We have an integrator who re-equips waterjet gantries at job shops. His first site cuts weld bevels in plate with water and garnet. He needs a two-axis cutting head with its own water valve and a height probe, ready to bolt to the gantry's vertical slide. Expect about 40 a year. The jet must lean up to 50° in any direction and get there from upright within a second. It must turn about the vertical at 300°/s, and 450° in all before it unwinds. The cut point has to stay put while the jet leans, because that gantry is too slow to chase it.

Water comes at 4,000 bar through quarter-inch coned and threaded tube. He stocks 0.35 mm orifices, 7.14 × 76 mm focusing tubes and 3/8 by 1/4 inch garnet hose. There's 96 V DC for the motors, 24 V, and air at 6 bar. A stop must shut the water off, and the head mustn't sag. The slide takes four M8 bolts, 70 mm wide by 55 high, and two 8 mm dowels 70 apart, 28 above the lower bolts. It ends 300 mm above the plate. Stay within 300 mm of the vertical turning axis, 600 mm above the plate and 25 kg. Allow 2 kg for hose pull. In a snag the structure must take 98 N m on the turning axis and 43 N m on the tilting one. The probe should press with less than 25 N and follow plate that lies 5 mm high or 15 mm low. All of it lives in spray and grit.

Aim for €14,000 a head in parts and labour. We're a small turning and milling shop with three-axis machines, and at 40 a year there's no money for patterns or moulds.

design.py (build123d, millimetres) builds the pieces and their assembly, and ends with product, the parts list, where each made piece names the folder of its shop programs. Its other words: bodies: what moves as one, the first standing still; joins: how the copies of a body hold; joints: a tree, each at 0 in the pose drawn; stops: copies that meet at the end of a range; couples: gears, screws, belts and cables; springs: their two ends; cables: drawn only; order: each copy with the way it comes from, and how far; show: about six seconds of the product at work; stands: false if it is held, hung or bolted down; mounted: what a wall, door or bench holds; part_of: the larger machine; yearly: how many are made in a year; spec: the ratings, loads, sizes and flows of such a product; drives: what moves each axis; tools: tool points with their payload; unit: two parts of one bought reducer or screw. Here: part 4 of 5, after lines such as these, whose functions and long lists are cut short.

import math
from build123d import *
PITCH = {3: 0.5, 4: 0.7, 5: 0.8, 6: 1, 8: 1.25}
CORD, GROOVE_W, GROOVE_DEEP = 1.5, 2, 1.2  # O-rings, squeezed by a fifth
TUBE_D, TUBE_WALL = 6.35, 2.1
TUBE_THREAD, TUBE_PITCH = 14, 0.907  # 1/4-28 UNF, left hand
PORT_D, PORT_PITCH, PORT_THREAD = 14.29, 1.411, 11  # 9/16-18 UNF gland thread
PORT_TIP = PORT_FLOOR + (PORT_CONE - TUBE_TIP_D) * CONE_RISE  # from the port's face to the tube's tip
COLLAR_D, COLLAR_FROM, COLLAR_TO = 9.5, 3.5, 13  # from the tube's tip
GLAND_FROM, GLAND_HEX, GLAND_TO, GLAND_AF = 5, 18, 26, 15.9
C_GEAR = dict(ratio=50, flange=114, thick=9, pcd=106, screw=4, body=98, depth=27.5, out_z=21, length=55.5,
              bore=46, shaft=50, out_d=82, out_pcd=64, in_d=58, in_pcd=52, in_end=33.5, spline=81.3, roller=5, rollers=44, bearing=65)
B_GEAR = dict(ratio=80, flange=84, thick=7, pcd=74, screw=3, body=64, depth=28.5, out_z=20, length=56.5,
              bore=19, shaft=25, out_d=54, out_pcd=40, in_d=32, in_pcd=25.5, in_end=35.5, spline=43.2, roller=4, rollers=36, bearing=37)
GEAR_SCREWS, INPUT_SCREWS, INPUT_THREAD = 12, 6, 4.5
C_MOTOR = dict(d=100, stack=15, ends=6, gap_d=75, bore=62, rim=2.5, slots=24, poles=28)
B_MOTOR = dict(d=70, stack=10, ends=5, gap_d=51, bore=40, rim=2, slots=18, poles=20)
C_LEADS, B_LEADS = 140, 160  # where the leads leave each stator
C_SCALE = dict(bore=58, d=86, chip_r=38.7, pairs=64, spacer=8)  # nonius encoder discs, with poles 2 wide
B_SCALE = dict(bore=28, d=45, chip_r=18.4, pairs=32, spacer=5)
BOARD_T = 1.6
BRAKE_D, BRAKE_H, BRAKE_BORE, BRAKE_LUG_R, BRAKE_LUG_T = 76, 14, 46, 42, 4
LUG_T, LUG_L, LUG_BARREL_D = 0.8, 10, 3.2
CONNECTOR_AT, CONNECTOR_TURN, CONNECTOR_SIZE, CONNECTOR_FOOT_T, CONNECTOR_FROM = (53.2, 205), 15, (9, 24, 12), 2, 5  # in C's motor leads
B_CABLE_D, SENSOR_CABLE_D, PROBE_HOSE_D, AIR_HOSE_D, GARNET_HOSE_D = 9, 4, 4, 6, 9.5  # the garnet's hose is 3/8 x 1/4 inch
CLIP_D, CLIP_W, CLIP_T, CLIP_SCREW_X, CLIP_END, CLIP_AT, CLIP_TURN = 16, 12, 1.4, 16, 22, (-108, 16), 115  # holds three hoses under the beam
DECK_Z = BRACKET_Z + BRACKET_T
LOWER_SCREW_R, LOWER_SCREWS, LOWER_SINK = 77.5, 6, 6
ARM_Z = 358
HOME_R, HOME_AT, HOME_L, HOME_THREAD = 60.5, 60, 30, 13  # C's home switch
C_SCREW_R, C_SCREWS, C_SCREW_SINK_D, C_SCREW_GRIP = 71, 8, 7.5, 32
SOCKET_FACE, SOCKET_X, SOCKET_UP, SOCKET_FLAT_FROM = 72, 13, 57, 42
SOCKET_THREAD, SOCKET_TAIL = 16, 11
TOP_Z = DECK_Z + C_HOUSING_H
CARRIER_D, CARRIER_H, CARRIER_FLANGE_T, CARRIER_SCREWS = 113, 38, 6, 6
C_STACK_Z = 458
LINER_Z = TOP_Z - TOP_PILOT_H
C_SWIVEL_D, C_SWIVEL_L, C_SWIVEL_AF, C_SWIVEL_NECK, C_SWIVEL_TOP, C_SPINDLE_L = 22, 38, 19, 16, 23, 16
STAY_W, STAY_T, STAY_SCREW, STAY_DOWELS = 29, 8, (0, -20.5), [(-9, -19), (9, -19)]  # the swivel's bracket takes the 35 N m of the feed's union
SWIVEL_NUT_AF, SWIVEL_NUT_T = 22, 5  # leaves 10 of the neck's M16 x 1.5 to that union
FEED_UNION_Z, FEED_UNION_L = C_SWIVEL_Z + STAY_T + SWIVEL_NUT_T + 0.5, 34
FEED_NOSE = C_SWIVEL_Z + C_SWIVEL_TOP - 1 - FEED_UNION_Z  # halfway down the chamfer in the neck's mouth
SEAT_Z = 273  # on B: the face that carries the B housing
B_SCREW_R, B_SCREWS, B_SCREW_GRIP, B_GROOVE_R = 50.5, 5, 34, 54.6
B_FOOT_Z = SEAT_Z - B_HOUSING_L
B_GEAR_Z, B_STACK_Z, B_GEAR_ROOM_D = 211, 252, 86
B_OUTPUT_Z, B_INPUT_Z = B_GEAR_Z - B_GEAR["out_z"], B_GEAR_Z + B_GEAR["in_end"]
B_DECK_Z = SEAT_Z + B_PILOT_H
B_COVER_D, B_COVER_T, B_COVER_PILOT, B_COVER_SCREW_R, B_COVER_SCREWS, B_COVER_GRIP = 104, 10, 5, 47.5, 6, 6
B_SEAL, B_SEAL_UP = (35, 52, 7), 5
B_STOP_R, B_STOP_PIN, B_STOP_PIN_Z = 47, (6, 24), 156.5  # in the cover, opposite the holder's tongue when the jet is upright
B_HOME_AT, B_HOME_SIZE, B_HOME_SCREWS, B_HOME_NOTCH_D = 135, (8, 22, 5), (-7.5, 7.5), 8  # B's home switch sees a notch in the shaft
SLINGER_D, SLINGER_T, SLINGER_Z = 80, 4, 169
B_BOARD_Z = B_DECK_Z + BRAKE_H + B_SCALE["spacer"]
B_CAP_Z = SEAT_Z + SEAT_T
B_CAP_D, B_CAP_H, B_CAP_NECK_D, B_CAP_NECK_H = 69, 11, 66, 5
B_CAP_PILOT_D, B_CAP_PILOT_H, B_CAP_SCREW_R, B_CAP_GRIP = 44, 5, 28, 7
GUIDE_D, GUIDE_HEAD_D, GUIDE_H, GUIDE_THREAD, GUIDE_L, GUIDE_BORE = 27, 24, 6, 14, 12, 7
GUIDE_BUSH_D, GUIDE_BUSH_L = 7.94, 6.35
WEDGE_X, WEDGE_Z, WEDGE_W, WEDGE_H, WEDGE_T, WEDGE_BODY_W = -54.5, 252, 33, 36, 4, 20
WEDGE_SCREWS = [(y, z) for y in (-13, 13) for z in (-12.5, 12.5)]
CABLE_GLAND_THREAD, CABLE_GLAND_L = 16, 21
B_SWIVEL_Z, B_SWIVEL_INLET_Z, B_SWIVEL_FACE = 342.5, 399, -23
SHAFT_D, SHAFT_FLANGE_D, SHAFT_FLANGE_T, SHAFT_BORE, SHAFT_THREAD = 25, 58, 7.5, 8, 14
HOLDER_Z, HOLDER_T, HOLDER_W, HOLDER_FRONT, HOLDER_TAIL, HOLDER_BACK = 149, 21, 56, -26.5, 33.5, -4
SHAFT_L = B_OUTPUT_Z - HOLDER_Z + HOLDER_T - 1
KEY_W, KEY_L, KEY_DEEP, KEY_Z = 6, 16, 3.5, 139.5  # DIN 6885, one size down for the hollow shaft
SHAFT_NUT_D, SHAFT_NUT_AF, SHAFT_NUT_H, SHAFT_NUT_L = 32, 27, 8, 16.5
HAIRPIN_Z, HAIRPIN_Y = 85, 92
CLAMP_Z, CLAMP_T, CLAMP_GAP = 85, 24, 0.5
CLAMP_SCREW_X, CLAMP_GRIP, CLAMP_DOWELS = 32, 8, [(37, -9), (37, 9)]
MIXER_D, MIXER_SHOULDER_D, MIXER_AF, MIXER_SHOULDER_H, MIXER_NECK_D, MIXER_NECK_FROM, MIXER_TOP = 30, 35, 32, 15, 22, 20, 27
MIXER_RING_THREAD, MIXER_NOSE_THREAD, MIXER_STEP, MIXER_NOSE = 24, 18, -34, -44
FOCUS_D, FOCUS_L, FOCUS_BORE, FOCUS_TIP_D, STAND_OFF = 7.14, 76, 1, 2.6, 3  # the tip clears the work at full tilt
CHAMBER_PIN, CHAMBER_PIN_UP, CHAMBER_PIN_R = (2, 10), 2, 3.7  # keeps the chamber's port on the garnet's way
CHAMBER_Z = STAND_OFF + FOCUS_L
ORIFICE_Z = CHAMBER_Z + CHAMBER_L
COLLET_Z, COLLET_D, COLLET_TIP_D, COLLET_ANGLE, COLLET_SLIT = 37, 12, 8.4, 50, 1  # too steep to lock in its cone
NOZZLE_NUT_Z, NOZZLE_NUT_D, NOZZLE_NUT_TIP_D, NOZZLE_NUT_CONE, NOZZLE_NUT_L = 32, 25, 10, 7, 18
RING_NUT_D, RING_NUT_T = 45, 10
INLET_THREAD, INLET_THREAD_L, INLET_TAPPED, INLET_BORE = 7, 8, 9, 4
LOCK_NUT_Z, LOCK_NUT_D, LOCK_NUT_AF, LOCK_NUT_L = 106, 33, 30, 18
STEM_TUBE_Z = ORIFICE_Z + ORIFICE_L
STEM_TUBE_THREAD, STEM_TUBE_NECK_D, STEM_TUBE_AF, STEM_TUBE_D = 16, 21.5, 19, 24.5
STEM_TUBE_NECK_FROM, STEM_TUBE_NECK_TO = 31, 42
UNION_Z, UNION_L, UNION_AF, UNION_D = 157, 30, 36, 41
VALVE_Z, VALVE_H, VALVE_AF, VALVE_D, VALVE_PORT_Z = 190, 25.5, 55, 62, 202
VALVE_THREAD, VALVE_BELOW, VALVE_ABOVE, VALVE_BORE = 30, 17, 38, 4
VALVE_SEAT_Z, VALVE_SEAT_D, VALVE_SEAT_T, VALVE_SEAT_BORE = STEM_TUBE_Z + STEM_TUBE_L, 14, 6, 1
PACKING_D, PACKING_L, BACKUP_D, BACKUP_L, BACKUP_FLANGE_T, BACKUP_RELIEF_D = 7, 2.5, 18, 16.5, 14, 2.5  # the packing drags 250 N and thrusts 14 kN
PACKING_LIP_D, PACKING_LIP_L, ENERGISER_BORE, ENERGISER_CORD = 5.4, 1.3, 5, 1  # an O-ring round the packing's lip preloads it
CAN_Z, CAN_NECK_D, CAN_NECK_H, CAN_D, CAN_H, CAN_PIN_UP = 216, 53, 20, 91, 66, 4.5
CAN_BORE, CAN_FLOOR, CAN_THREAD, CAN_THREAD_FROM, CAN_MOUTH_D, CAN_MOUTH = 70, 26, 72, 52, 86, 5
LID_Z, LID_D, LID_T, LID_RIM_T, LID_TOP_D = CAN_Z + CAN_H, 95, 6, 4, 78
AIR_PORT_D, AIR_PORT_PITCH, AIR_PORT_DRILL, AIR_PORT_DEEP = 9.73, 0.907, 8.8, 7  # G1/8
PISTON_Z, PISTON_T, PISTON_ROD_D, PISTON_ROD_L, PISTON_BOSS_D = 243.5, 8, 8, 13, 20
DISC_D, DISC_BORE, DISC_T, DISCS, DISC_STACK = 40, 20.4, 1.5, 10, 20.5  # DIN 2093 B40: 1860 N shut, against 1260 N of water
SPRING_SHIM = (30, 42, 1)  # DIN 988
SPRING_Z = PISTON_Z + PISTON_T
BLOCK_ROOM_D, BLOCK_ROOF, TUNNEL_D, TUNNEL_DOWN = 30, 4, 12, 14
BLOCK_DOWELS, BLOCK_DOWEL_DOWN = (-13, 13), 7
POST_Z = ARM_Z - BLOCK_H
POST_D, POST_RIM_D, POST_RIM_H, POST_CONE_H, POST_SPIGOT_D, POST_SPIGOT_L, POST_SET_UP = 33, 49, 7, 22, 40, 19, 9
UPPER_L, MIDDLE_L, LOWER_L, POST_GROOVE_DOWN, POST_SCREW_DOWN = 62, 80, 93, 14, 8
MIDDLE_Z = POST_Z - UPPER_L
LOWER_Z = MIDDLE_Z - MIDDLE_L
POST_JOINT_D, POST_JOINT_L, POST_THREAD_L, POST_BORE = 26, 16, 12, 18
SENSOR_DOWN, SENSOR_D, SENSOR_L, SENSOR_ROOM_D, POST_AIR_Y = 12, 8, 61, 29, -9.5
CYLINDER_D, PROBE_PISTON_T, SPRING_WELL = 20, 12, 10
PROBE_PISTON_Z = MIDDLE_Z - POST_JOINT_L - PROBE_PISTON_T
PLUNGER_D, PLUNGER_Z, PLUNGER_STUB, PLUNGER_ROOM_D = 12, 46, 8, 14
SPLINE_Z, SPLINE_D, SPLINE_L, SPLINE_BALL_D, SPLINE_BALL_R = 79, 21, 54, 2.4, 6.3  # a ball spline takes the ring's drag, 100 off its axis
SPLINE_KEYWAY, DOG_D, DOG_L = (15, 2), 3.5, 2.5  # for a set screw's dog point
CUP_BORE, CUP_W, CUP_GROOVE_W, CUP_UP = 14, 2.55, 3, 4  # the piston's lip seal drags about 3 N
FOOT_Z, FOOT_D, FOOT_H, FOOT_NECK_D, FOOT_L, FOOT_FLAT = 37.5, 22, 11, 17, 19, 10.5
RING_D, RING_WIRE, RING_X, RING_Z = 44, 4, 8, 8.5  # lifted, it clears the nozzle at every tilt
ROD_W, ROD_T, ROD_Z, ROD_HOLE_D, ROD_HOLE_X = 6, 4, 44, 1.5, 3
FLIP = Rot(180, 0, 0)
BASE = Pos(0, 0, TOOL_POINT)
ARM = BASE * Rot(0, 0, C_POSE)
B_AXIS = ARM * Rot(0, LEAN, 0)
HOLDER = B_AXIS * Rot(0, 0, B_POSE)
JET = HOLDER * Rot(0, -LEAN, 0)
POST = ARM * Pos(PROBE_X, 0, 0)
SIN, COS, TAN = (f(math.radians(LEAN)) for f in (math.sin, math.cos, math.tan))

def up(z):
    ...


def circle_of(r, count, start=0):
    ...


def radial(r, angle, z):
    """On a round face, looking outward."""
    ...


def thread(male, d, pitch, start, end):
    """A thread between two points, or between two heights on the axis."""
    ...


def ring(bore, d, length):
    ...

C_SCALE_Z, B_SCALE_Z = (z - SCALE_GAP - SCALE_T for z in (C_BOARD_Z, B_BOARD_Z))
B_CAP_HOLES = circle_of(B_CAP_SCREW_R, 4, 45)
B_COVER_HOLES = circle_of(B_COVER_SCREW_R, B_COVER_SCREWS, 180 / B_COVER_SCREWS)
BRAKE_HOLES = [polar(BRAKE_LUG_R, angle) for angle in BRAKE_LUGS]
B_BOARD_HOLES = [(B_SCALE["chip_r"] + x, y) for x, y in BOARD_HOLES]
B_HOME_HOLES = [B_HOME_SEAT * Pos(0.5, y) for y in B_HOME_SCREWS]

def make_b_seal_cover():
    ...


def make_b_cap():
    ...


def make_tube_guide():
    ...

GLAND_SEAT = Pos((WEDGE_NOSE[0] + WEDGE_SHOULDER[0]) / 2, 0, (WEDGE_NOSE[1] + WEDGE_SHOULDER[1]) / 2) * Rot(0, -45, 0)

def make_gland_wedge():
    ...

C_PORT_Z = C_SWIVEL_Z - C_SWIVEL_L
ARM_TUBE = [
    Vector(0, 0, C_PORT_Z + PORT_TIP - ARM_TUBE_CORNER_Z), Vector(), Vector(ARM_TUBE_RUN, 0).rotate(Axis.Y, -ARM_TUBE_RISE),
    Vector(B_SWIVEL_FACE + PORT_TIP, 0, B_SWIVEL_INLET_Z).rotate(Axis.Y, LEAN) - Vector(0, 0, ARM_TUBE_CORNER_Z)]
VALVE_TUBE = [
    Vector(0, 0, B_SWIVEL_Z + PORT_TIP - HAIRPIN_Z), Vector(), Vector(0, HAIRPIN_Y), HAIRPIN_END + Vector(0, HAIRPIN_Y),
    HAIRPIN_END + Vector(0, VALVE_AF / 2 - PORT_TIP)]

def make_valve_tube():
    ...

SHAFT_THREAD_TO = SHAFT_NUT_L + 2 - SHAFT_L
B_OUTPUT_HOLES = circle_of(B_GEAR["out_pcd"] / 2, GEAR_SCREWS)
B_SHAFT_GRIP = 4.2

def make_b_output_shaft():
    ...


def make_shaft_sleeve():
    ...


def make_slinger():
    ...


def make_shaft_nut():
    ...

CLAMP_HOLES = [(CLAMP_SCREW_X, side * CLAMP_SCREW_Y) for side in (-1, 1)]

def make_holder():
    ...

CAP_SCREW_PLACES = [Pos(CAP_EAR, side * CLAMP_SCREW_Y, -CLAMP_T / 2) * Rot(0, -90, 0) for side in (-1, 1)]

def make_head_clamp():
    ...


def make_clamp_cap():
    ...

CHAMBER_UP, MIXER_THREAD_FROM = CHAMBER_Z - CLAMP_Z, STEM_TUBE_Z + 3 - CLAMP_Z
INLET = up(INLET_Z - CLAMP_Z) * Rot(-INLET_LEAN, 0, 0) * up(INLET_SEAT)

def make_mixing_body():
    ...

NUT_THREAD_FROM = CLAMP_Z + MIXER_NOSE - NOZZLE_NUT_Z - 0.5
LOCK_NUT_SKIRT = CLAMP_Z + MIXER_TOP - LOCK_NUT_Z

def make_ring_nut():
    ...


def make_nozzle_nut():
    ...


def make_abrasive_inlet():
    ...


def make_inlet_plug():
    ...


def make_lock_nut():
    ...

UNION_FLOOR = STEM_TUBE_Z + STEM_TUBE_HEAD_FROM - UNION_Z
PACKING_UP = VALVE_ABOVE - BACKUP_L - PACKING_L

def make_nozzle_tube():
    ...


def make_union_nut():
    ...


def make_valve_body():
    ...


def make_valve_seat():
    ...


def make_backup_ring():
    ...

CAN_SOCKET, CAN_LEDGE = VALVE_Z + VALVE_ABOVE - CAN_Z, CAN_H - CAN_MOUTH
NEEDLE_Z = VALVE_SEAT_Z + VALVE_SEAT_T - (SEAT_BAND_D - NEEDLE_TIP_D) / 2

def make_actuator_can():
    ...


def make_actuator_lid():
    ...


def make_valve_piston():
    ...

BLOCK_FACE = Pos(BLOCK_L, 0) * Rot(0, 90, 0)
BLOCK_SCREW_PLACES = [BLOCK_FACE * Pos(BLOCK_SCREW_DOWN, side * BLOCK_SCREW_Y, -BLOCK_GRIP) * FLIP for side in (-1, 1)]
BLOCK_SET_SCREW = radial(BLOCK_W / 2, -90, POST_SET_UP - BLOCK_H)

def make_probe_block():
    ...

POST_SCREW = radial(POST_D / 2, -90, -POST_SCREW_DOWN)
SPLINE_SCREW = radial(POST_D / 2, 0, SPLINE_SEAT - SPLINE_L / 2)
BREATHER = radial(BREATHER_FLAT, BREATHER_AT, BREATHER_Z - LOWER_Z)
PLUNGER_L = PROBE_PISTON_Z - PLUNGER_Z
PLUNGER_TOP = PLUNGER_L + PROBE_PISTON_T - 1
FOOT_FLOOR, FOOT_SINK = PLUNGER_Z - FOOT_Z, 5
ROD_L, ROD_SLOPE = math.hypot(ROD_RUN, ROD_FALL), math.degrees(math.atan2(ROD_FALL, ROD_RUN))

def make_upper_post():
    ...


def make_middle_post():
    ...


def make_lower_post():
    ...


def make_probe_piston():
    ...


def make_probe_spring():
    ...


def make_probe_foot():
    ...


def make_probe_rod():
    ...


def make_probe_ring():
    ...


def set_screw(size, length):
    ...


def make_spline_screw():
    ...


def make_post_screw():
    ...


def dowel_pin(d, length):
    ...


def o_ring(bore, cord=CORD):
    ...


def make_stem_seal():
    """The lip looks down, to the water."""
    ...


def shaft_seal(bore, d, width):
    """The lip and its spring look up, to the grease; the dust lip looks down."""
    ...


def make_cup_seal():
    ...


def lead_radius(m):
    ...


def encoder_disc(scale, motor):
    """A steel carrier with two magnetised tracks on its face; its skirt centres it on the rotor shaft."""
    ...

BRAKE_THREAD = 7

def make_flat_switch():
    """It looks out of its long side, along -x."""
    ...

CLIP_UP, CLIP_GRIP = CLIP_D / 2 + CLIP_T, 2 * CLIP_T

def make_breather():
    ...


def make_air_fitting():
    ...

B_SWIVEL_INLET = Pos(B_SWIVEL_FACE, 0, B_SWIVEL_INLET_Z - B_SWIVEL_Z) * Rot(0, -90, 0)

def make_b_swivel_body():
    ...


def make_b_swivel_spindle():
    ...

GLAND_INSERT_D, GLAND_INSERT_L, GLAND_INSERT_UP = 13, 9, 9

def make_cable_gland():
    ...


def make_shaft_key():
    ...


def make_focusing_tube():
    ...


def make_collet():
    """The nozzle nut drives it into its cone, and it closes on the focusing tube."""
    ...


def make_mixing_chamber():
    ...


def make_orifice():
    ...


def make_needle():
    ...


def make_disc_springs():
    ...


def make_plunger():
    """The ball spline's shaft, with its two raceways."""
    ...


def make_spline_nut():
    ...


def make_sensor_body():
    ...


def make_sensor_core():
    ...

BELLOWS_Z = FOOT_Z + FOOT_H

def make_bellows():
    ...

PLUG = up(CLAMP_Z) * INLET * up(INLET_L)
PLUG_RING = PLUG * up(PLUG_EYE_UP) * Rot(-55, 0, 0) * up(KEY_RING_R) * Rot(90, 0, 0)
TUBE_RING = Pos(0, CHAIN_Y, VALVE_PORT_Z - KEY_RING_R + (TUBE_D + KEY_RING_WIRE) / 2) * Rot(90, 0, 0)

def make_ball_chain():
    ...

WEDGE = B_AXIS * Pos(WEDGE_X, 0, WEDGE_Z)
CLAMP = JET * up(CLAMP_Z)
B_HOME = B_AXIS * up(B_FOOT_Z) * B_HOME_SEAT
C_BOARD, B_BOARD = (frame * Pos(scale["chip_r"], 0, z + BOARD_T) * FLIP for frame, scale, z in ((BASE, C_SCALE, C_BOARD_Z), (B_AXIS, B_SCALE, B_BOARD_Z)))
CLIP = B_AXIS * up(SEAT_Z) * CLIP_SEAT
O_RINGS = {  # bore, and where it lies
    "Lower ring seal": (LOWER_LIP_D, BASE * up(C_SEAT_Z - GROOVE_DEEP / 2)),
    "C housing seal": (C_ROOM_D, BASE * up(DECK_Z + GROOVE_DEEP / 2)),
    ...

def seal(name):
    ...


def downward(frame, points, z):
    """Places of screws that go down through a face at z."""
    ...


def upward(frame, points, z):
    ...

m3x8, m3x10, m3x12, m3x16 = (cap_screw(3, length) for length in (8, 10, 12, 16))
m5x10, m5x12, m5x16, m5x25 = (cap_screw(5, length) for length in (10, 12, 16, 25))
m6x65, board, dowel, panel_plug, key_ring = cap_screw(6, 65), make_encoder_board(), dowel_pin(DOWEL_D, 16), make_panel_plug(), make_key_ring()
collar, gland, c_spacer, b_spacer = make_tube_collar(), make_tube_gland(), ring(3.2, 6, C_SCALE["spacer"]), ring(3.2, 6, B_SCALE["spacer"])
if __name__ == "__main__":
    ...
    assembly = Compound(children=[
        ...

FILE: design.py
        *[place * m3x12 for place in downward(B_AXIS, BRAKE_HOLES, B_DECK_Z + BRAKE_LUG_T)],  # Brake screw
        B_AXIS * up(B_SCALE_Z) * encoder_disc(B_SCALE, B_MOTOR),  # B encoder ring-1
        B_BOARD * board,  # Encoder board-2
        *[place * b_spacer for place in downward(B_AXIS, B_BOARD_HOLES, B_DECK_Z + BRAKE_H)],  # B board spacer
        *[place * m3x12 for place in downward(B_AXIS, B_BOARD_HOLES, B_BOARD_Z + BOARD_T)],  # B board screw
        B_AXIS * up(B_FOOT_Z) * make_b_seal_cover(),  # B seal cover-1
        *[place * m3x12 for place in upward(B_AXIS, B_COVER_HOLES, B_FOOT_Z + B_COVER_T - B_COVER_GRIP)],  # B cover screw
        B_HOME * make_flat_switch(),  # B home switch-1
        *[B_AXIS * up(B_FOOT_Z + B_HOME_SIZE[2]) * place * m3x12 for place in B_HOME_HOLES],  # B home screw
        seal("B cover seal"),  # B cover seal-1
        B_AXIS * up(B_FOOT_Z + B_SEAL_UP) * shaft_seal(*B_SEAL),  # B shaft seal-1
        B_AXIS * Pos(-B_STOP_R, 0, B_STOP_PIN_Z) * dowel_pin(*B_STOP_PIN),  # B stop pin-1
        B_AXIS * up(B_CAP_Z) * make_b_cap(),  # B cap-1
        *[place * m3x12 for place in downward(B_AXIS, B_CAP_HOLES, B_CAP_Z + B_CAP_GRIP)],  # B cap screw
        seal("B cap seal"),  # B cap seal-1
        B_AXIS * up(B_CAP_Z + B_CAP_H) * make_tube_guide(),  # Tube guide-1
        B_AXIS * up(B_CAP_Z + B_CAP_H - GUIDE_L) * ring(TUBE_D + 0.05, GUIDE_BUSH_D, GUIDE_BUSH_L),  # Guide bush-1
        seal("Guide seal"),  # Guide seal-1
        WEDGE * make_gland_wedge(),  # Gland wedge-1
        *[WEDGE * Pos(-WEDGE_T, y, z) * Rot(0, -90, 0) * m3x10 for y, z in WEDGE_SCREWS],  # Wedge screw
        seal("Wedge seal"),  # Wedge seal-1
        WEDGE * GLAND_SEAT * make_cable_gland(),  # Cable gland-1
        WEDGE * GLAND_SEAT * up(GLAND_INSERT_UP) * ring(B_CABLE_D - 0.4, GLAND_INSERT_D, GLAND_INSERT_L),  # Gland insert-1
        B_AXIS * up(B_SWIVEL_Z) * make_b_swivel_body(),  # B swivel body-1

        HOLDER * up(B_SWIVEL_Z) * make_b_swivel_spindle(),  # B swivel spindle-1
        HOLDER * up(B_OUTPUT_Z) * make_b_output_shaft(),  # B output shaft-1
        *[place * m3x8 for place in upward(HOLDER, B_OUTPUT_HOLES, B_OUTPUT_Z - B_SHAFT_GRIP)],  # B output screw
        HOLDER * up(HOLDER_Z) * make_shaft_sleeve(),  # Shaft sleeve-1
        seal("Sleeve seal"),  # Sleeve seal-1

        HOLDER * up(SLINGER_Z) * make_slinger(),  # Slinger-1
        HOLDER * Pos(SHAFT_D / 2 - KEY_DEEP, 0, KEY_Z) * make_shaft_key(),  # Shaft key-1
        HOLDER * up(HOLDER_Z) * make_holder(),  # Holder-1
        HOLDER * up(HOLDER_Z - HOLDER_T) * make_shaft_nut(),  # Shaft nut-1
        seal("Shaft nut seal"),  # Shaft nut seal-1
        HOLDER * up(HAIRPIN_Z) * make_valve_tube(),  # Valve tube-1
        CLAMP * make_head_clamp(),  # Head clamp-1
        *[place * m5x16 for place in upward(CLAMP, CLAMP_HOLES, -CLAMP_GRIP)],  # Clamp screw
        *[place * dowel for place in downward(CLAMP, CLAMP_DOWELS, -9)],  # Clamp dowel
        CLAMP * make_clamp_cap(),  # Clamp cap-1
        *[CLAMP * place * m5x25 for place in CAP_SCREW_PLACES],  # Cap screw
        CLAMP * make_mixing_body(),  # Mixing body-1
        CLAMP * up(-CLAMP_T) * make_ring_nut(),  # Ring nut-1
        JET * up(NOZZLE_NUT_Z) * make_nozzle_nut(),  # Nozzle nut-1
        JET * up(COLLET_Z) * make_collet(),  # Collet-1
        JET * up(STAND_OFF) * make_focusing_tube(),  # Focusing tube-1
        JET * up(CHAMBER_Z) * make_mixing_chamber(),  # Mixing chamber-1
        JET * radial(CHAMBER_PIN_R, -90, CHAMBER_Z + CHAMBER_PIN_UP) * dowel_pin(*CHAMBER_PIN),  # Chamber pin-1
        JET * up(ORIFICE_Z) * make_orifice(),  # Orifice-1
        CLAMP * INLET * make_abrasive_inlet(),  # Abrasive inlet-1
        JET * PLUG * make_inlet_plug(),  # Inlet plug-1
        *[JET * place * key_ring for place in (PLUG_RING, TUBE_RING)],  # Key ring
        JET * make_ball_chain(),  # Ball chain-1
        JET * up(LOCK_NUT_Z) * make_lock_nut(),  # Lock nut-1
        JET * up(STEM_TUBE_Z) * make_nozzle_tube(),  # Nozzle tube-1
        JET * up(UNION_Z) * make_union_nut(),  # Union nut-1
        JET * up(VALVE_Z) * make_valve_body(),  # Valve body-1
        JET * up(VALVE_SEAT_Z) * make_valve_seat(),  # Valve seat-1
        JET * up(VALVE_Z + PACKING_UP) * make_stem_seal(),  # Stem seal-1
        JET * up(VALVE_Z + PACKING_UP + PACKING_LIP_L / 2) * o_ring(ENERGISER_BORE, ENERGISER_CORD),  # Stem seal energiser-1
        JET * up(VALVE_Z + PACKING_UP + PACKING_L) * make_backup_ring(),  # Backup ring-1
        JET * up(CAN_Z) * make_actuator_can(),  # Actuator can-1
        seal("Can seal"),  # Can seal-1
        seal("Rod seal"),  # Rod seal-1
        JET * up(LID_Z) * make_actuator_lid(),  # Actuator lid-1
        seal("Lid pilot seal"),  # Lid pilot seal-1
        seal("Lid rim seal"),  # Lid rim seal-1
        JET * up(SPRING_Z) * make_disc_springs(),  # Disc spring stack-1
        JET * up(SPRING_Z + DISC_STACK) * ring(*SPRING_SHIM),  # Spring shim-1
        JET * up(PISTON_Z) * make_valve_piston(),  # Valve piston-1
        seal("Piston seal"),  # Piston seal-1
        JET * up(NEEDLE_Z) * make_needle(),  # Valve needle-1

        POST * up(ARM_Z) * make_probe_block(),  # Probe block-1
        *[POST * up(ARM_Z) * place * m6x65 for place in BLOCK_SCREW_PLACES],  # Block screw
        *[POST * up(ARM_Z) * BLOCK_FACE * Pos(BLOCK_DOWEL_DOWN, y, -8) * dowel for y in BLOCK_DOWELS],  # Block dowel
        POST * up(ARM_Z) * BLOCK_SET_SCREW * set_screw(8, 8),  # Post set screw-1
        POST * up(POST_Z) * make_upper_post(),  # Upper post-1
        seal("Post seal"),  # Post seal-1
        POST * up(POST_Z - SENSOR_DOWN) * make_sensor_body(),  # Height sensor-1
        POST * Pos(0, POST_AIR_Y, POST_Z - SENSOR_DOWN) * make_air_fitting(),  # Air fitting-1
        POST * up(MIDDLE_Z) * make_middle_post(),  # Middle post-1
        POST * up(MIDDLE_Z) * POST_SCREW * make_post_screw(),  # Post screw-1
        POST * up(LOWER_Z) * make_lower_post(),  # Lower post-1
        POST * up(SPLINE_Z) * make_spline_nut(),  # Spline nut-1
        POST * up(LOWER_Z) * SPLINE_SCREW * make_spline_screw(),  # Spline screw-1
        POST * up(LOWER_Z) * BREATHER * make_breather(),  # Breather-1
        POST * up(LOWER_Z - SPRING_WELL) * make_probe_spring(),  # Probe spring-1
        POST * up(BELLOWS_Z) * make_bellows(),  # Bellows-1
        POST * up(PLUNGER_Z) * make_plunger(),  # Plunger-1
        POST * up(PROBE_PISTON_Z) * make_probe_piston(),  # Probe piston-1
        POST * up(PROBE_PISTON_Z + CUP_UP) * make_cup_seal(),  # Probe piston seal-1
        POST * up(PLUNGER_Z + PLUNGER_TOP) * make_sensor_core(),  # Sensor core-1
        POST * up(FOOT_Z) * make_probe_foot(),  # Probe foot-1
        POST * up(FOOT_Z + FOOT_SINK) * FLIP * m5x12,  # Foot screw-1
        POST * Pos(FOOT_FLAT, 0, ROD_Z) * Rot(0, ROD_SLOPE, 0) * make_probe_rod(),  # Probe rod-1
        ARM * Pos(RING_X, 0, RING_Z) * make_probe_ring(),  # Probe ring-1
    ])


# ================================================================ product
ALUMINIUM, STAINLESS = "aluminium 6061-T6", "stainless steel 316"  # the water tubes are cold-worked 316, sold for 4140 bar
HARD_STAINLESS = "stainless steel 420"
TOUGH_STAINLESS, TOUGH_HRC = "stainless steel 17-4PH", 38  # the pressure parts are aged to condition H1025
BLACK, RED, BRIGHT = "#2a2a2c anodised aluminium", "#a50f24 anodised aluminium", "stainless steel"


def xyz(vector):
    return [round(v, 4) for v in vector]


def at(frame, *point):
    return xyz((frame * Pos(*point)).position)


def way(frame, *direction):
    return xyz(((frame * Pos(*direction)).position - frame.position).normalized())


def bore_thread(place, d, pitch, depth):
    return thread(False, d, pitch, at(place, 0, 0, 0), at(place, 0, 0, -depth))


def tube_threads(points):
    ends = ((points[0], points[1]), (points[-1], points[-2]))
    return [thread(True, TUBE_D, TUBE_PITCH, xyz(tip), xyz(tip + (knee - tip).normalized() * TUBE_THREAD)) for tip, knee in ends]


TURNED_THREADS = {
    "B cap": [thread(False, GUIDE_THREAD, 1, B_CAP_H, -B_CAP_PILOT_H)],
    "Tube guide": [thread(True, GUIDE_THREAD, 1, -GUIDE_L, -2)],
    "B output shaft": [thread(False, SHAFT_THREAD, 1.5, -SHAFT_L, SHAFT_THREAD_TO)],
    "Shaft nut": [thread(True, SHAFT_THREAD, 1.5, SHAFT_NUT_L, 2.5)],
    "Mixing body": [thread(True, MIXER_NOSE_THREAD, 1, MIXER_NOSE, MIXER_STEP - 2), thread(True, MIXER_RING_THREAD, 1.5, MIXER_STEP, -CLAMP_T - 1.5),
                    thread(False, STEM_TUBE_THREAD, 1.5, MIXER_TOP, MIXER_THREAD_FROM)],
    "Ring nut": [thread(False, MIXER_RING_THREAD, 1.5, 0, -RING_NUT_T)],
    "Nozzle nut": [thread(False, MIXER_NOSE_THREAD, 1, NOZZLE_NUT_L, NUT_THREAD_FROM)],
    "Abrasive inlet": [thread(True, INLET_THREAD, 0.75, -INLET_THREAD_L, -1.1)],
    "Lock nut": [thread(False, STEM_TUBE_THREAD, 1.5, LOCK_NUT_L, LOCK_NUT_SKIRT)],
    "Nozzle tube": [thread(True, STEM_TUBE_THREAD, 1.5, 5, STEM_TUBE_NECK_FROM - 2.5)],
    "Union nut": [thread(False, VALVE_THREAD, 1.5, UNION_L, UNION_FLOOR + 5)],
    "Valve body": [thread(True, VALVE_THREAD, 1.5, -VALVE_BELOW, -2.5), thread(True, VALVE_THREAD, 1.5, VALVE_ABOVE, VALVE_H + 2.5)],
    "Actuator can": [thread(False, VALVE_THREAD, 1.5, 0, CAN_SOCKET - 2.5), thread(False, CAN_THREAD, 1.5, CAN_LEDGE, CAN_THREAD_FROM)],
    "Actuator lid": [thread(True, CAN_THREAD, 1.5, -13, -8)],
    "Upper post": [thread(False, SENSOR_D, 1, -SENSOR_DOWN, -POST_CONE_H)],
    "Middle post": [thread(False, POST_JOINT_D, 1, -MIDDLE_L, POST_THREAD_L + 1 - MIDDLE_L)],
    "Lower post": [thread(True, POST_JOINT_D, 1, POST_THREAD_L, 2)],
    "Probe piston": [thread(False, PLUNGER_STUB, 1.25, 0, PROBE_PISTON_T)]}
OTHER_THREADS = {
    "Mixing body": [bore_thread(INLET, INLET_THREAD, 0.75, INLET_TAPPED)], "Arm tube": tube_threads(ARM_TUBE), "Valve tube": tube_threads(VALVE_TUBE)}
MADE = {
    (ALUMINIUM, BLACK): ["Ring bracket", "Lower ring", "Top collar", "C output flange", "Arm", "Hub cover", "Holder", "Probe block", "Upper post", "Middle post", "Lower post"],
    (ALUMINIUM, RED): ["C housing", "B housing", "B seal cover", "B cap", "Gland wedge", "Slinger", "Actuator can", "Actuator lid"],
    (ALUMINIUM, "aluminium"): ["C motor carrier", "C rotor shaft", "B rotor shaft"],
    (ALUMINIUM, "#55534e anodised aluminium"): ["Valve piston"],
    (STAINLESS, BRIGHT): ["Arm tube", "Valve tube", "Tube guide", "B output shaft", "Shaft sleeve", "Shaft nut", "Head clamp", "Clamp cap", "Ring nut", "Nozzle nut",
                          "Union nut", "Swivel bracket", "Probe foot", "Probe rod", "Probe ring"],
    (STAINLESS, "blackened steel"): ["Lock nut", "Abrasive inlet"],
    (TOUGH_STAINLESS, BRIGHT): ["Mixing body", "Nozzle tube", "Valve body"],
    (HARD_STAINLESS, BRIGHT): ["Valve seat"],
    ("brass C360", "brass"): ["Probe piston"],
    ("phosphor bronze", "bronze"): ["Backup ring"],
    ("acetal (POM)", "black plastic"): ["Bore liner"],
    ("stainless steel 304", BRIGHT): ["Probe spring"],
    ("FR4", "green plastic"): ["Encoder board"]}
# The earth screws have toothed washers. All other screws are set with thread lock, and so are the shaft nut, swivel nut, tube guide, lower post,
# probe piston, sensors and fittings. It also seals the threads that pass a sealed wall: those of the wedge, post and spline screws, shaft nut,
# tube guide, probe piston and height sensor.
SCREWS = {
    "M3x8": {"C rotor screw": INPUT_SCREWS, "Connector screw": 1, "B rotor screw": INPUT_SCREWS, "B output screw": GEAR_SCREWS, "Earth screw": 2},
    "M3x10": {"Wedge screw": 4},
    "M3x12": {"Liner screw": 3, "B reducer screw": GEAR_SCREWS, "Brake screw": 3, "B cover screw": B_COVER_SCREWS, "B cap screw": 4, "B home screw": 2,
              "B board screw": 2},
    "M3x16": {"C board screw": 2}, "M4x6": {"Home target screw": 1}, "M4x12": {"Collar screw": 4},
    "M4x16": {"C reducer screw": GEAR_SCREWS, "Carrier screw": CARRIER_SCREWS, "C output screw": GEAR_SCREWS, "Hub cover screw": 4},
    "M4x40": {"Lower ring screw": LOWER_SCREWS, "C housing screw": C_SCREWS}, "M4x45": {"B housing screw": B_SCREWS},
    "M5x10": {"Clip screw": 1}, "M5x12": {"Foot screw": 1}, "M5x16": {"Clamp screw": 2, "Bracket screw": 1}, "M5x25": {"Arm screw": 6, "Cap screw": 2},
    "M6x65": {"Block screw": 2}}
COUNT = {name: count for uses in SCREWS.values() for name, count in uses.items()} | {
    "Clamp dowel": 2, "Block dowel": 2, "Bracket dowel": 2, "C board spacer": 2, "B board spacer": 2, "Key ring": 2, "Sealing washer": B_SCREWS}


def copies(*names):
    """Every copy of each piece; a name with its number stands for that copy alone."""
    return [copy for name in names for copy in ([name] if name[-1].isdigit() else [f"{name}-{k + 1}" for k in range(COUNT.get(name, 1))])]


def bought(name, material, finish, grams=None, threads=None, **more):
    return {"bought": name, "material": material, "finish": finish} | ({"grams": grams} if grams else {}) | ({"threads": threads} if threads else {}) | more


REDUCER = {
    "fixed": ["circular spline", "output bearing outer ring", "crossed rollers", "rear bearing outer ring"],
    "output": ["flexspline", "output bearing inner ring", "front bearing outer ring"],
    "input": ["wave generator", "rear bearing inner ring", "front bearing inner ring"]}


def reducer(axis, *sides):
    return [f"{axis} {part}" for side in sides or REDUCER for part in REDUCER[side]]


def drive_parts(axis, gear, gear_name, gear_grams, motor_name, motor_grams, scale, scale_grams):
    output = [bore_thread(Pos(x, y, gear["out_z"]), gear["screw"], PITCH[gear["screw"]], 1.5 * gear["screw"]) for x, y in circle_of(gear["out_pcd"] / 2, GEAR_SCREWS)]
    inputs = [bore_thread(Pos(x, y, -gear["in_end"]) * FLIP, 3, PITCH[3], INPUT_THREAD) for x, y in circle_of(gear["in_pcd"] / 2, INPUT_SCREWS)]
    threads = {"output bearing inner ring": output, "wave generator": inputs}
    return {f"{axis} {part}": bought(gear_name, "bearing steel" if "bearing" in part or "roller" in part else "alloy steel", "bright steel", grams, threads.get(part))
            for part, grams in zip(sum(REDUCER.values(), []), gear_grams)} | {
        f"{axis} stator": bought(motor_name, "laminated silicon steel and copper", "copper", motor_grams[0]),
        f"{axis} rotor": bought(motor_name, "steel ring with neodymium magnets", "nickel", motor_grams[1]),
        f"{axis} encoder ring": bought(f"axial nonius encoder disc {scale['d']} x {scale['bore']}, {scale['pairs']} and {scale['pairs'] - 1} pole pairs, 2 mm poles",
                                       "stainless steel 430 with bonded ferrite", "dark grey plastic", scale_grams)}


BRAKE = "spring-applied hollow-shaft brake 1 N m, 24 V 0.4 A, bore 40, 76 x 14, two M3 in its back"
C_SWIVEL = "straight high-pressure water swivel 1/4 inch, 4140 bar, bulkhead M16x1.5 on a hexagon of 19"
B_SWIVEL = "right-angle high-pressure water swivel 1/4 inch, 4140 bar"
SPLINE = "stainless ball spline 12, light preload, 30 N m, nut 21 x 54, shaft ends machined to order"
SENSOR = "sealed LVDT position sensor, 25 mm stroke, M8x1 body"
PANEL_THREAD = [thread(True, SOCKET_THREAD, 1.5, 0, -8)]
PIECES = {
    name: {"folder": name.lower().replace(" ", "_"), "material": material, "finish": finish}
    | ({"threads": threads} if (threads := TURNED_THREADS.get(name, []) + OTHER_THREADS.get(name, [])) else {})
    for (material, finish), names in MADE.items() for name in names}
PIECES |= {name: {"bought": f"ISO4762 {size}", "material": "stainless steel A4-80", "finish": BRIGHT} for size, uses in SCREWS.items() for name in uses}
PIECES |= {name: bought(f"ORING {bore:g}x{CORD}", "rubber NBR", "black rubber") for name, (bore, _) in O_RINGS.items()}
PIECES |= {name: bought("ISO2338 4x16", "stainless steel A4", BRIGHT) for name in ("Arm dowel", "Clamp dowel", "Block dowel", "Bracket dowel")}
PIECES |= drive_parts("C", C_GEAR, "large-bore hollow-shaft strain wave reducer, size 32, bore 46, 50 to 1, with crossed roller bearing and two 61810 bearings",
                      (520, 490, 30, 30, 42, 320, 30, 375, 20, 20),
                      "frameless torque motor 100 x 15, bore 62, 2.4 N m, 96 V, 3400 rpm, with thermistor", (509, 177), C_SCALE, 55)
PIECES |= drive_parts("B", B_GEAR, "hollow-shaft strain wave reducer, size 17, 80 to 1, 22 N m, with crossed roller bearing and two 61805 bearings",
                      (330, 240, 15, 14, 20, 180, 14, 130, 8, 8),
                      "frameless torque motor 70 x 10, bore 40, 0.75 N m, 96 V, 3600 rpm, with thermistor", (195, 72), B_SCALE, 19)
PIECES |= {
    "B brake": bought(BRAKE, "steel", "zinc steel", 230, [bore_thread(Pos(x, y, BRAKE_H), 3, PITCH[3], BRAKE_THREAD) for x, y in B_BOARD_HOLES]),
    "B brake disc": bought(BRAKE, "steel with friction lining", "dark grey steel", 35),
    "C shaft seal": bought("rotary shaft seal 80 x 100 x 10, with dust lip", "rubber NBR", "black rubber", 45),
    "B shaft seal": bought("rotary shaft seal 35 x 52 x 7, with dust lip", "rubber NBR", "black rubber", 12),
    "C board spacer": bought("spacer sleeve M3 x 8", "aluminium", "aluminium"), "B board spacer": bought("spacer sleeve M3 x 5", "aluminium", "aluminium"),
    "Home switch": bought("inductive proximity switch M5x0.5 x 30, range 1.5 mm, 24 V, PNP", "stainless steel 303", BRIGHT, 4, [thread(True, 5, 0.5, 0, HOME_L)]),
    "B home switch": bought("flat inductive proximity switch 8 x 22 x 5, range 1.5 mm, 24 V, PNP", "stainless steel 303", BRIGHT, 4),
    "Earth lug": bought("bare crimp ring terminal M3, 0.5 to 1.5 mm2", "copper", "tin", 0.5),
    "Toothed washer": bought("toothed lock washer DIN 6798 A 3.2", "stainless steel A4", BRIGHT, 0.05),
    "C motor connector": bought("latching 4-pole connector pair, keyed, 250 V 13 A, on a mounting foot", "PA6", "black plastic", 5),
    "Hose clip": bought("nylon P-clip 16 mm, 12 wide, M5, black", "PA6", "black plastic", 1.7),
    "Lead bush": bought("push-in cable bush for a 4.5 mm hole, cable 2.5", "rubber EPDM", "black rubber", 0.15),
    "Sealing washer": bought("bonded sealing washer M4, 4.1 x 7 x 1", "stainless steel A4", BRIGHT, 0.2),
    "C power plug": bought("M12 power panel plug, S coded, 3 pins and earth, 630 V 16 A, IP67, earth bonded to its shell", "brass", "nickel", 22, PANEL_THREAD),
    "C signal plug": bought("M12 panel plug, A coded, 12 pins, 30 V 1.5 A, IP67", "brass", "nickel", 20, PANEL_THREAD),
    "Breather": bought("sintered stainless breather G1/8, 40 micron", STAINLESS, BRIGHT, 6, [thread(True, AIR_PORT_D, AIR_PORT_PITCH, 0, -6)]),
    "Air fitting": bought("push-in fitting M5, 4 mm tube", "brass", "nickel", 3, [thread(True, 5, 0.8, 0, -4)]),
    "C swivel body": bought(C_SWIVEL, STAINLESS, BRIGHT, 88, [thread(True, C_SWIVEL_NECK, 1.5, STAY_T - 0.3, C_SWIVEL_TOP)]),
    "C swivel spindle": bought(C_SWIVEL, STAINLESS, BRIGHT, 35, [bore_thread(FLIP, PORT_D, PORT_PITCH, PORT_THREAD)]),
    "Swivel nut": bought("bulkhead nut M16x1.5, 22 across flats", "stainless steel A4", BRIGHT, 9, [thread(False, C_SWIVEL_NECK, 1.5, 0, SWIVEL_NUT_T)]),
    "Feed union": bought("high-pressure union, M16x1.5 to a 1/4 inch coned and threaded port, 4140 bar", STAINLESS, BRIGHT, 80, [
        thread(False, C_SWIVEL_NECK, 1.5, 0, FEED_NOSE + 1), bore_thread(up(FEED_UNION_L), PORT_D, PORT_PITCH, PORT_THREAD)]),
    "B swivel body": bought(B_SWIVEL, STAINLESS, BRIGHT, 620, [bore_thread(B_SWIVEL_INLET, PORT_D, PORT_PITCH, PORT_THREAD)]),
    "B swivel spindle": bought(B_SWIVEL, STAINLESS, BRIGHT, 70, [bore_thread(FLIP, PORT_D, PORT_PITCH, PORT_THREAD)]),
    "Tube collar": bought("high-pressure tube collar 1/4-28 left hand", STAINLESS, BRIGHT, 3, [thread(False, TUBE_D, TUBE_PITCH, COLLAR_FROM, COLLAR_TO)]),
    "Tube gland": bought("high-pressure gland nut 9/16-18 for 1/4 inch tube", STAINLESS, BRIGHT, 20, [thread(True, PORT_D, PORT_PITCH, GLAND_FROM, GLAND_HEX)]),
    "Cable gland": bought("brass cable gland M16x1.5, IP68", "brass", "nickel", 25, [thread(True, CABLE_GLAND_THREAD, 1.5, 0, -6)]),
    "Gland insert": bought("brass cable gland M16x1.5, IP68", "rubber CR", "black rubber", 1),
    "Collet": bought("split clamp collet for 7.14 focusing tubes", "brass", "brass", 4),
    "Shaft key": bought("parallel key DIN 6885 A 6 x 6 x 16", "stainless steel A4", BRIGHT),
    "B stop pin": bought("hardened parallel pin ISO 8734 6 x 24", HARD_STAINLESS, BRIGHT),
    "Focusing tube": bought("waterjet focusing tube 7.14 x 1.0 x 76", "tungsten carbide", "grey steel", 42),
    "Mixing chamber": bought("waterjet mixing chamber insert 10 x 11, with locating slot", "tungsten carbide", "grey steel", 10),
    "Chamber pin": bought("coiled spring pin ISO 8750 2 x 10, free diameter 2.2, for a drilled hole", "stainless spring steel 301", BRIGHT, 0.2),
    "Orifice": bought("waterjet diamond orifice 0.35 mm in its hardened mount", HARD_STAINLESS, BRIGHT, 2),
    "Valve needle": bought("waterjet valve needle 2 x 56 with head 5 x 8, hardened and ground", "stainless steel 440C", BRIGHT),
    "Stem seal": bought("high-pressure stem seal 2 x 7 x 2.5, UHMW polyethylene, stepped for its O-ring", "HDPE", "white plastic"),
    "Stem seal energiser": bought(f"ORING {ENERGISER_BORE}x{ENERGISER_CORD}", "rubber NBR", "black rubber"),
    "Disc spring stack": bought("stainless disc springs DIN 2093 B40, stack of 10 in series, free length 26.5, 1860 N at 20.5, 2190 N at 19", "stainless spring steel 301", BRIGHT, 110),
    "Spring shim": bought("hard stainless shim ring DIN 988, 30 x 42 x 1", "stainless spring steel 301", BRIGHT, 5),
    "Inlet plug": bought("rubber push-on cap for a 7 mm hose barb, with eye", "rubber EPDM", "black rubber", 0.6),
    "Key ring": bought("split ring 14", "stainless steel 304", BRIGHT),
    "Ball chain": bought("ball chain 3.2 mm with end eyes", "stainless steel 304", BRIGHT, 4),
    "Post set screw": bought("ISO4026 M8x8", "stainless steel A4", BRIGHT),
    "Spline screw": bought("dog point set screw ISO 4028 M5 x 8", "stainless steel A4", BRIGHT, 0.9, [thread(True, 5, PITCH[5], 0, DOG_L - 8)]),
    "Post screw": bought("ISO10642 M4x8", "stainless steel A4", BRIGHT),
    "Guide bush": bought("bronze-backed PTFE bush 1/4 x 5/16 x 1/4 inch, sold oversize for an H7 bore", "bronze", "bronze", 1),
    "Spline nut": bought(SPLINE, "stainless steel 440C", BRIGHT, 90),
    "Plunger": bought(SPLINE, "stainless steel 440C", BRIGHT, 155, [
        thread(True, PLUNGER_STUB, 1.25, PLUNGER_TOP, PLUNGER_L + 2), thread(False, 3, 0.5, PLUNGER_TOP, PLUNGER_TOP - 6), thread(False, 5, 0.8, 0, 10)]),
    "Probe piston seal": bought("low-friction pneumatic piston lip seal 20 x 14 x 2.55", "rubber NBR", "black rubber", 0.4),
    "Bellows": bought("moulded rubber bellows 33 to 17, 5 folds, with two cable ties", "rubber CR", "black rubber", 14, flexible=True),
    "Height sensor": bought(SENSOR, "stainless steel 304", BRIGHT, 18, [thread(True, SENSOR_D, 1, 0, -10)]),
    "Sensor core": bought(SENSOR, "nickel iron", BRIGHT, 2, [thread(True, 3, 0.5, 0, -5)])}

BODIES = {
    "base": copies("Ring bracket"),
    "C rotor": copies(*reducer("C", "input"), "C rotor", "C rotor shaft", "C rotor screw", "C encoder ring"),
    "arm": copies(
        *reducer("C", "output"), "C swivel spindle", "C output flange", "C output screw", "Home target screw", "Liner seal", "Arm dowel", "Arm", "Arm screw",
        "Hub cover", "Hub cover screw", "Arm tube", "Tube collar-1", "Tube collar-2", "Tube gland-1", "Tube gland-2", "B housing", "B housing screw",
        "B housing seal", *reducer("B", "fixed"), "B reducer screw", "B stator", "B brake", "Brake screw", "Encoder board-2", "B board spacer", "B board screw",
        "Toothed washer-2", "Earth lug-2", "Earth screw-2", "Sealing washer", "Hose clip", "Clip screw", "B home switch", "B home screw",
        "B seal cover", "B stop pin", "B cover screw", "B cover seal", "B shaft seal", "B cap", "B cap screw", "B cap seal", "Tube guide", "Guide bush", "Guide seal", "Gland wedge",
        "Wedge screw", "Wedge seal", "Cable gland", "Gland insert", "B swivel body", "Probe block", "Block screw", "Block dowel", "Post set screw", "Upper post",
        "Post seal", "Height sensor", "Air fitting", "Middle post", "Post screw", "Lower post", "Spline nut", "Spline screw", "Breather", "Probe spring", "Bellows"),
    "B rotor": copies(*reducer("B", "input"), "B rotor", "B rotor shaft", "B rotor screw", "B brake disc", "B encoder ring"),
    "tool": copies(
        *reducer("B", "output"), "B swivel spindle", "B output shaft", "B output screw", "Shaft sleeve", "Sleeve seal", "Slinger", "Shaft key", "Holder", "Shaft nut",
        "Shaft nut seal", "Valve tube", "Tube collar-3", "Tube collar-4", "Tube gland-3", "Tube gland-4", "Head clamp", "Clamp screw", "Clamp dowel",
        "Clamp cap", "Cap screw", "Mixing body", "Ring nut", "Nozzle nut", "Collet", "Focusing tube", "Mixing chamber", "Chamber pin", "Orifice", "Abrasive inlet",
        "Inlet plug", "Key ring", "Ball chain", "Lock nut", "Nozzle tube", "Union nut", "Valve body", "Valve seat", "Stem seal", "Stem seal energiser", "Backup ring",
        "Actuator can", "Can seal", "Rod seal", "Actuator lid", "Lid pilot seal", "Lid rim seal", "Spring shim", "Disc spring stack"),
    "valve stem": copies("Valve piston", "Piston seal", "Valve needle"),
    "probe": copies("Plunger", "Probe piston", "Probe piston seal", "Sensor core", "Probe foot", "Foot screw", "Probe rod", "Probe ring")}
JOINS = {
    "glue": [("C stator", "C motor carrier"), ("C rotor", "C rotor shaft"), ("C encoder ring", "C rotor shaft"), ("B stator", "B housing"),
             ("B rotor", "B rotor shaft"), ("B encoder ring", "B rotor shaft"), ("B brake disc", "B rotor shaft")],
    "press": [("C shaft seal", "Lower ring"), ("B shaft seal", "B seal cover"), ("B stop pin", "B seal cover"), ("Slinger", "Shaft sleeve"), ("Bracket dowel", "Top collar"), ("Arm dowel", "C output flange"),
              ("Block dowel", "Arm"), ("Chamber pin", "Mixing body"), ("Guide bush", "Tube guide"), ("Clamp dowel", "Head clamp"), ("Inlet plug", "Abrasive inlet"),
              ("Lead bush", "C motor carrier")],
    "clamp": [("Focusing tube", "Collet")],
    "weld": [("Probe rod", "Probe foot"), ("Probe rod", "Probe ring")],
    "linked": [("Key ring-1", "Inlet plug"), ("Key ring-2", "Valve tube"), ("Key ring", "Ball chain")]}


def put(names, frame=None, direction=(0, 0, 1), travel=0):
    step = {"put": [names] if names[0] == "@" else copies(*names.split(", "))}
    return step | ({"from": way(frame, *direction), "travel": travel} if frame else {})


def put_by(names, frame, *moves, **more):
    return put(names) | {"path": [xyz(Vector(way(frame, *move)) * Vector(move).length) for move in moves]} | more


def group(name, *steps):
    return {"group": name, "steps": list(steps)}


ABOVE, BELOW = (0, 0, 1), (0, 0, -1)
ORDER = [
    put("Ring bracket"),
    put(", ".join(reducer("C")), BASE, BELOW, 110), put("C reducer screw", BASE, BELOW, 40),
    put("C motor carrier", BASE, ABOVE, 30), put("Carrier screw", BASE, ABOVE, 60), put("C stator", BASE, ABOVE, 45),
    group("C rotor", put("C rotor shaft"), put("C rotor", BASE, ABOVE, 45), put("C encoder ring", BASE, ABOVE, 15)),
    put("@C rotor", BASE, ABOVE, 60), put("C rotor screw", BASE, ABOVE, 60),
    put("C board spacer", BASE, ABOVE, 20), put("Encoder board-1", BASE, ABOVE, 20), put("C board screw", BASE, ABOVE, 25),
    put("Home switch", BASE, BELOW, 40), put("Lead bush", BASE, ABOVE, 45), put("C motor connector", BASE, ABOVE, 20), put("Connector screw", BASE, ABOVE, 25),
    put("Toothed washer-1", BASE, ABOVE, 15), put("Earth lug-1", BASE, ABOVE, 15), put("Earth screw-1", BASE, ABOVE, 25),
    group("C output", put("C output flange"), put("Liner seal", BASE, BELOW, 20), put("Home target screw", BASE, ABOVE, 20), put("Arm dowel", BASE, BELOW, 20)),
    put("@C output", BASE, BELOW, 50), put("C output screw", BASE, BELOW, 60),
    group("lower ring", put("Lower ring"), put("C shaft seal", BASE, ABOVE, 60), put("Lower ring seal", BASE, ABOVE, 10)),
    put("@lower ring", BASE, BELOW, 80), put("Lower ring screw", BASE, BELOW, 80), put("C housing seal", BASE, ABOVE, 60),
    group("collar", put("Top collar"), put("Cup seal", BASE, BELOW, 10), put("Bracket dowel", BASE, ABOVE, 45)),
    group("C cover", put("C housing"), put("Collar seal", BASE, ABOVE, 10), put("@collar", BASE, ABOVE, 35), put("Collar screw", BASE, BELOW, 100),
          put("Bore liner", BASE, BELOW, 80), put("Liner screw", BASE, BELOW, 180), put("C power plug, C signal plug", BASE, (0, 1, 0), 30)),
    # the plugs' pigtails are long enough to be plugged in while the cover hangs 100 above its seat
    put("@C cover", BASE, ABOVE, 150), put("C housing screw", BASE, ABOVE, 110),
    group("B drive",
          put("B housing"), put("B stator", B_AXIS, ABOVE, 40),
          put(", ".join(reducer("B")), B_AXIS, BELOW, 85), put("B reducer screw", B_AXIS, BELOW, 60),
          group("B rotor", put("B rotor shaft"), put("B rotor", B_AXIS, ABOVE, 55)), put("@B rotor", B_AXIS, ABOVE, 45), put("B rotor screw", B_AXIS, ABOVE, 65),
          put("B brake, B brake disc", B_AXIS, ABOVE, 30), put("Brake screw", B_AXIS, ABOVE, 35), put("B encoder ring", B_AXIS, ABOVE, 15),
          put("B board spacer", B_AXIS, ABOVE, 30), put("Encoder board-2", B_AXIS, ABOVE, 15), put("B board screw", B_AXIS, ABOVE, 40),
          put("Toothed washer-2", B_AXIS, ABOVE, 30), put("Earth lug-2", B_AXIS, ABOVE, 30), put("Earth screw-2", B_AXIS, ABOVE, 40),
          put("B output shaft", B_AXIS, BELOW, 30), put("B output screw", B_AXIS, BELOW, 75),
          group("B cover", put("B seal cover"), put("B shaft seal", B_AXIS, ABOVE, 20), put("B stop pin", B_AXIS, BELOW, 30), put("B cover seal", B_AXIS, ABOVE, 10),
                put("B home switch", B_AXIS, ABOVE, 10), put("B home screw", B_AXIS, ABOVE, 25)),
          put("@B cover", B_AXIS, BELOW, 65), put("B cover screw", B_AXIS, BELOW, 65),
          group("sleeve", put("Shaft sleeve"), put("Sleeve seal", B_AXIS, ABOVE, 15), put("Slinger", B_AXIS, ABOVE, 25)), put("@sleeve", B_AXIS, BELOW, 65),
          group("wedge", put("Gland wedge"), put("Wedge seal", B_AXIS, (1, 0, 0), 10)), put("@wedge", B_AXIS, (-1, 0, 0), 20),
          put("Wedge screw", B_AXIS, (-1, 0, 0), 40), put("Cable gland, Gland insert", WEDGE * GLAND_SEAT, ABOVE, 30)),
    group("cutting head",
          put("Valve body"), group("packing", put("Stem seal"), put("Stem seal energiser", JET, BELOW, 10)),
          put("@packing", JET, ABOVE, 25), put("Backup ring", JET, ABOVE, 20), put("Can seal", JET, ABOVE, 20),
          put("Actuator can", JET, ABOVE, 20), put("Rod seal", JET, ABOVE, 55), put("Valve needle", JET, ABOVE, 110),
          group("piston", put("Valve piston"), put("Piston seal", JET, ABOVE, 30)),
          put("@piston", JET, ABOVE, 60), put("Disc spring stack", JET, ABOVE, 40),
          group("lid", put("Actuator lid"), put("Lid rim seal", JET, BELOW, 25), put("Lid pilot seal", JET, BELOW, 10)),
          put("Spring shim", JET, ABOVE, 20), put("@lid", JET, ABOVE, 30),
          put("Valve seat", JET, BELOW, 20), put("Nozzle tube", JET, BELOW, 20), put("Union nut", JET, BELOW, 100), put("Lock nut", JET, BELOW, 40),
          group("mixing head", put("Mixing body"), put("Chamber pin", JET, (0, -1, 0), 20), put("Mixing chamber", JET, ABOVE, 40), put("Orifice", JET, ABOVE, 30),
                put("Abrasive inlet", CLAMP * INLET, ABOVE, 30), put("Inlet plug", CLAMP * INLET, ABOVE, 15),
                put("Ring nut", JET, BELOW, 30), put("Focusing tube", JET, BELOW, 45), put("Collet", JET, BELOW, 55),
                put("Nozzle nut", JET, BELOW, 55)),
          put("@mixing head", JET, BELOW, 30), put("Head clamp", JET, (1, 0, 0), 40), put("Clamp cap", JET, (-1, 0, 0), 40), put("Cap screw", JET, (-1, 0, 0), 40),
          group("valve tube", put("Valve tube"), put("Tube gland-4", JET, (0, -1, 0), 35), put("Tube collar-4", JET, (0, -1, 0), 20)),
          put("@valve tube", JET, (0, 1, 0), 50)),

    group("arm",
          put("Arm"), put("Hose clip", B_AXIS, BELOW, 50), put("Clip screw", B_AXIS, BELOW, 60), put("B housing seal", B_AXIS, BELOW, 20),
          put("@B drive", B_AXIS, BELOW, 60),
          put("Sealing washer", B_AXIS, ABOVE, 40), put("B housing screw", B_AXIS, ABOVE, 70),
          group("B cap", put("B cap"), put("B cap seal", B_AXIS, BELOW, 10), put("Tube guide", B_AXIS, ABOVE, 20), put("Guide bush", B_AXIS, BELOW, 15),
                put("Guide seal", B_AXIS, ABOVE, 12)),
          put("@B cap", B_AXIS, ABOVE, 30), put("B cap screw", B_AXIS, ABOVE, 30), put("Shaft key", HOLDER, (1, 0, 0), 20), put("Holder", HOLDER, BELOW, 30),
          group("shaft nut", put("Shaft nut"), put("Shaft nut seal", HOLDER, BELOW, 12)), put_by("@shaft nut", HOLDER, (0, 0, -SHAFT_NUT_L - 0.5), (60, 0, 0)),
          put("@cutting head", B_AXIS, BELOW, 250), put("Clamp dowel", JET, BELOW, 60), put("Clamp screw", JET, BELOW, 60),
          put("Tube gland-3", B_AXIS, ABOVE, 35), put("Tube collar-3", B_AXIS, ABOVE, 20), put("B swivel body, B swivel spindle", B_AXIS, ABOVE, 25),
          group("arm tube", put("Arm tube"), put("Tube gland-1", BASE, ABOVE, 35), put("Tube collar-1", BASE, ABOVE, 20),
                put("C swivel body, C swivel spindle", BASE, ABOVE, 25), put("Tube gland-2", B_AXIS, (1, 0, 0), 35), put("Tube collar-2", B_AXIS, (1, 0, 0), 20)),
          put_by("@arm tube", B_AXIS, (-PORT_TIP - 0.5, 0, 0), (-80 * SIN, 0, 80 * COS))),
    # the arm's lines go up the empty bore first, plugs and all; the swivel passes them with 9.5 to spare all round
    put("@arm", BASE, BELOW, 195), put("Arm screw", BASE, BELOW, 60),
    put("Swivel bracket", BASE, ABOVE, 40), put("Bracket screw", BASE, ABOVE, 45), put("Swivel nut", BASE, ABOVE, 30), put("Feed union", BASE, ABOVE, 40),
    put("Hub cover", BASE, BELOW, 25), put("Hub cover screw", BASE, BELOW, 35),
    *[put(name) | {"in_place": "threaded"} for name in ("Key ring-1", "Key ring-2", "Ball chain")],
    put("Block dowel", ARM, (-1, 0, 0), 20), put("Probe block", ARM, (-1, 0, 0), 60), put("Block screw", ARM, (-1, 0, 0), 100),
    group("post",
          put("Lower post"), put("Spline nut, Plunger", BASE, BELOW, 165), put("Spline screw", ARM, (1, 0, 0), 20), put("Breather", POST * BREATHER, ABOVE, 20),
          put("Probe spring", BASE, ABOVE, 80), put("Middle post", BASE, ABOVE, 75),
          group("probe piston", put("Probe piston"), put("Probe piston seal", BASE, ABOVE, 15)),
          put("@probe piston", BASE, ABOVE, 35), put("Sensor core", BASE, ABOVE, 30),
          group("upper post", put("Upper post"), put("Post seal", BASE, BELOW, 10), put("Height sensor", BASE, ABOVE, 100), put("Air fitting", BASE, ABOVE, 45)),
          put("@upper post", BASE, ABOVE, 55), put("Post screw", ARM, (0, -1, 0), 20), put("Bellows", BASE, BELOW, 55)),
    put("@post", BASE, BELOW, 30), put("Post set screw", ARM, (0, -1, 0), 20),
    group("probe foot", put("Probe foot"), put("Probe rod", ARM, (1, 0, 0), 20), put("Probe ring", ARM, (1, 0, 0), 20)),
    put("@probe foot", BASE, BELOW, 30), put("Foot screw", BASE, BELOW, 30)]


def via(body, frame, point, direction):
    return [body, at(frame, *point), way(frame, *direction)]


def round_c(angle, r, z, direction):
    return via("base", BASE * Rot(0, 0, angle), (r, 0, z), direction)


def round_b(angle, r, z, direction):
    return via("arm", B_AXIS * Rot(0, 0, angle), (r, 0, z), direction)


def motor_leads(frame, angle, stack_z, motor):
    return frame * Rot(0, 0, angle) * Pos(lead_radius(motor), 0, stack_z + motor["stack"] + motor["ends"] + 4)


def board_plug(body, board, plug, direction):
    return via(body, board, (plug[0], plug[1] + math.copysign(1, plug[1]), BOARD_T + 1.5), direction)


def plug_tail(x):
    return via("base", BASE, (x, SOCKET_FACE - SOCKET_TAIL, DECK_Z + SOCKET_UP), ALONG)


def up_the_bore(x, y, z, angle):
    """From a point above the hub, past the swivel and its bracket, to the collar's mouth. Nothing grips a line on this way."""
    return [via("arm", ARM, (x, y, z), ABOVE), round_c(angle, 15, C_PORT_Z - 20, (0.1, 0, 1)), round_c(angle, 19.7, LINER_Z, ABOVE), round_c(angle, 19.7, TOP_Z + 2, ABOVE)]


def along_the_beam(x, y, z):
    return via("arm", B_AXIS, (x, y, SEAT_Z + z), (-1, 0, 0))


def from_the_clip(x, z):
    return [via("arm", CLIP, (x, y, CLIP_UP + z), BACK) for y in (CLIP_W, -CLIP_W / 2)]


def through_the_block(y):
    return [via("arm", POST, (14, y, ARM_Z - TUNNEL_DOWN), (1, 0, 0)), via("arm", ARM, (-27, y, ARM_Z - TUNNEL_DOWN), (1, 0, 0))]


def into_the_sheath(side):
    """Loose cores, down the B housing's pocket."""
    return [via("arm", B_AXIS, (-40, side * 17, 250), BELOW), via("arm", B_AXIS, (-43, side * 8, 236), (-0.3, -side, 0)), via("arm", GLAND, (0, side * 2, SHEATH_END), ABOVE)]


C_TERMINAL, B_TERMINAL = motor_leads(BASE, C_LEADS, C_STACK_Z, C_MOTOR), motor_leads(B_AXIS, B_LEADS, B_STACK_Z, B_MOTOR)
GLAND, SHEATH_END = WEDGE * GLAND_SEAT, -27
LUG_MOUTH, ALONG, BACK = (0, LUG_L, LUG_BARREL_D / 2), (0, 1, 0), (0, -1, 0)
CONNECTOR_IN, CONNECTOR_OUT = ((0, y, 8.5) for y in (CONNECTOR_FROM, CONNECTOR_FROM + CONNECTOR_SIZE[1]))
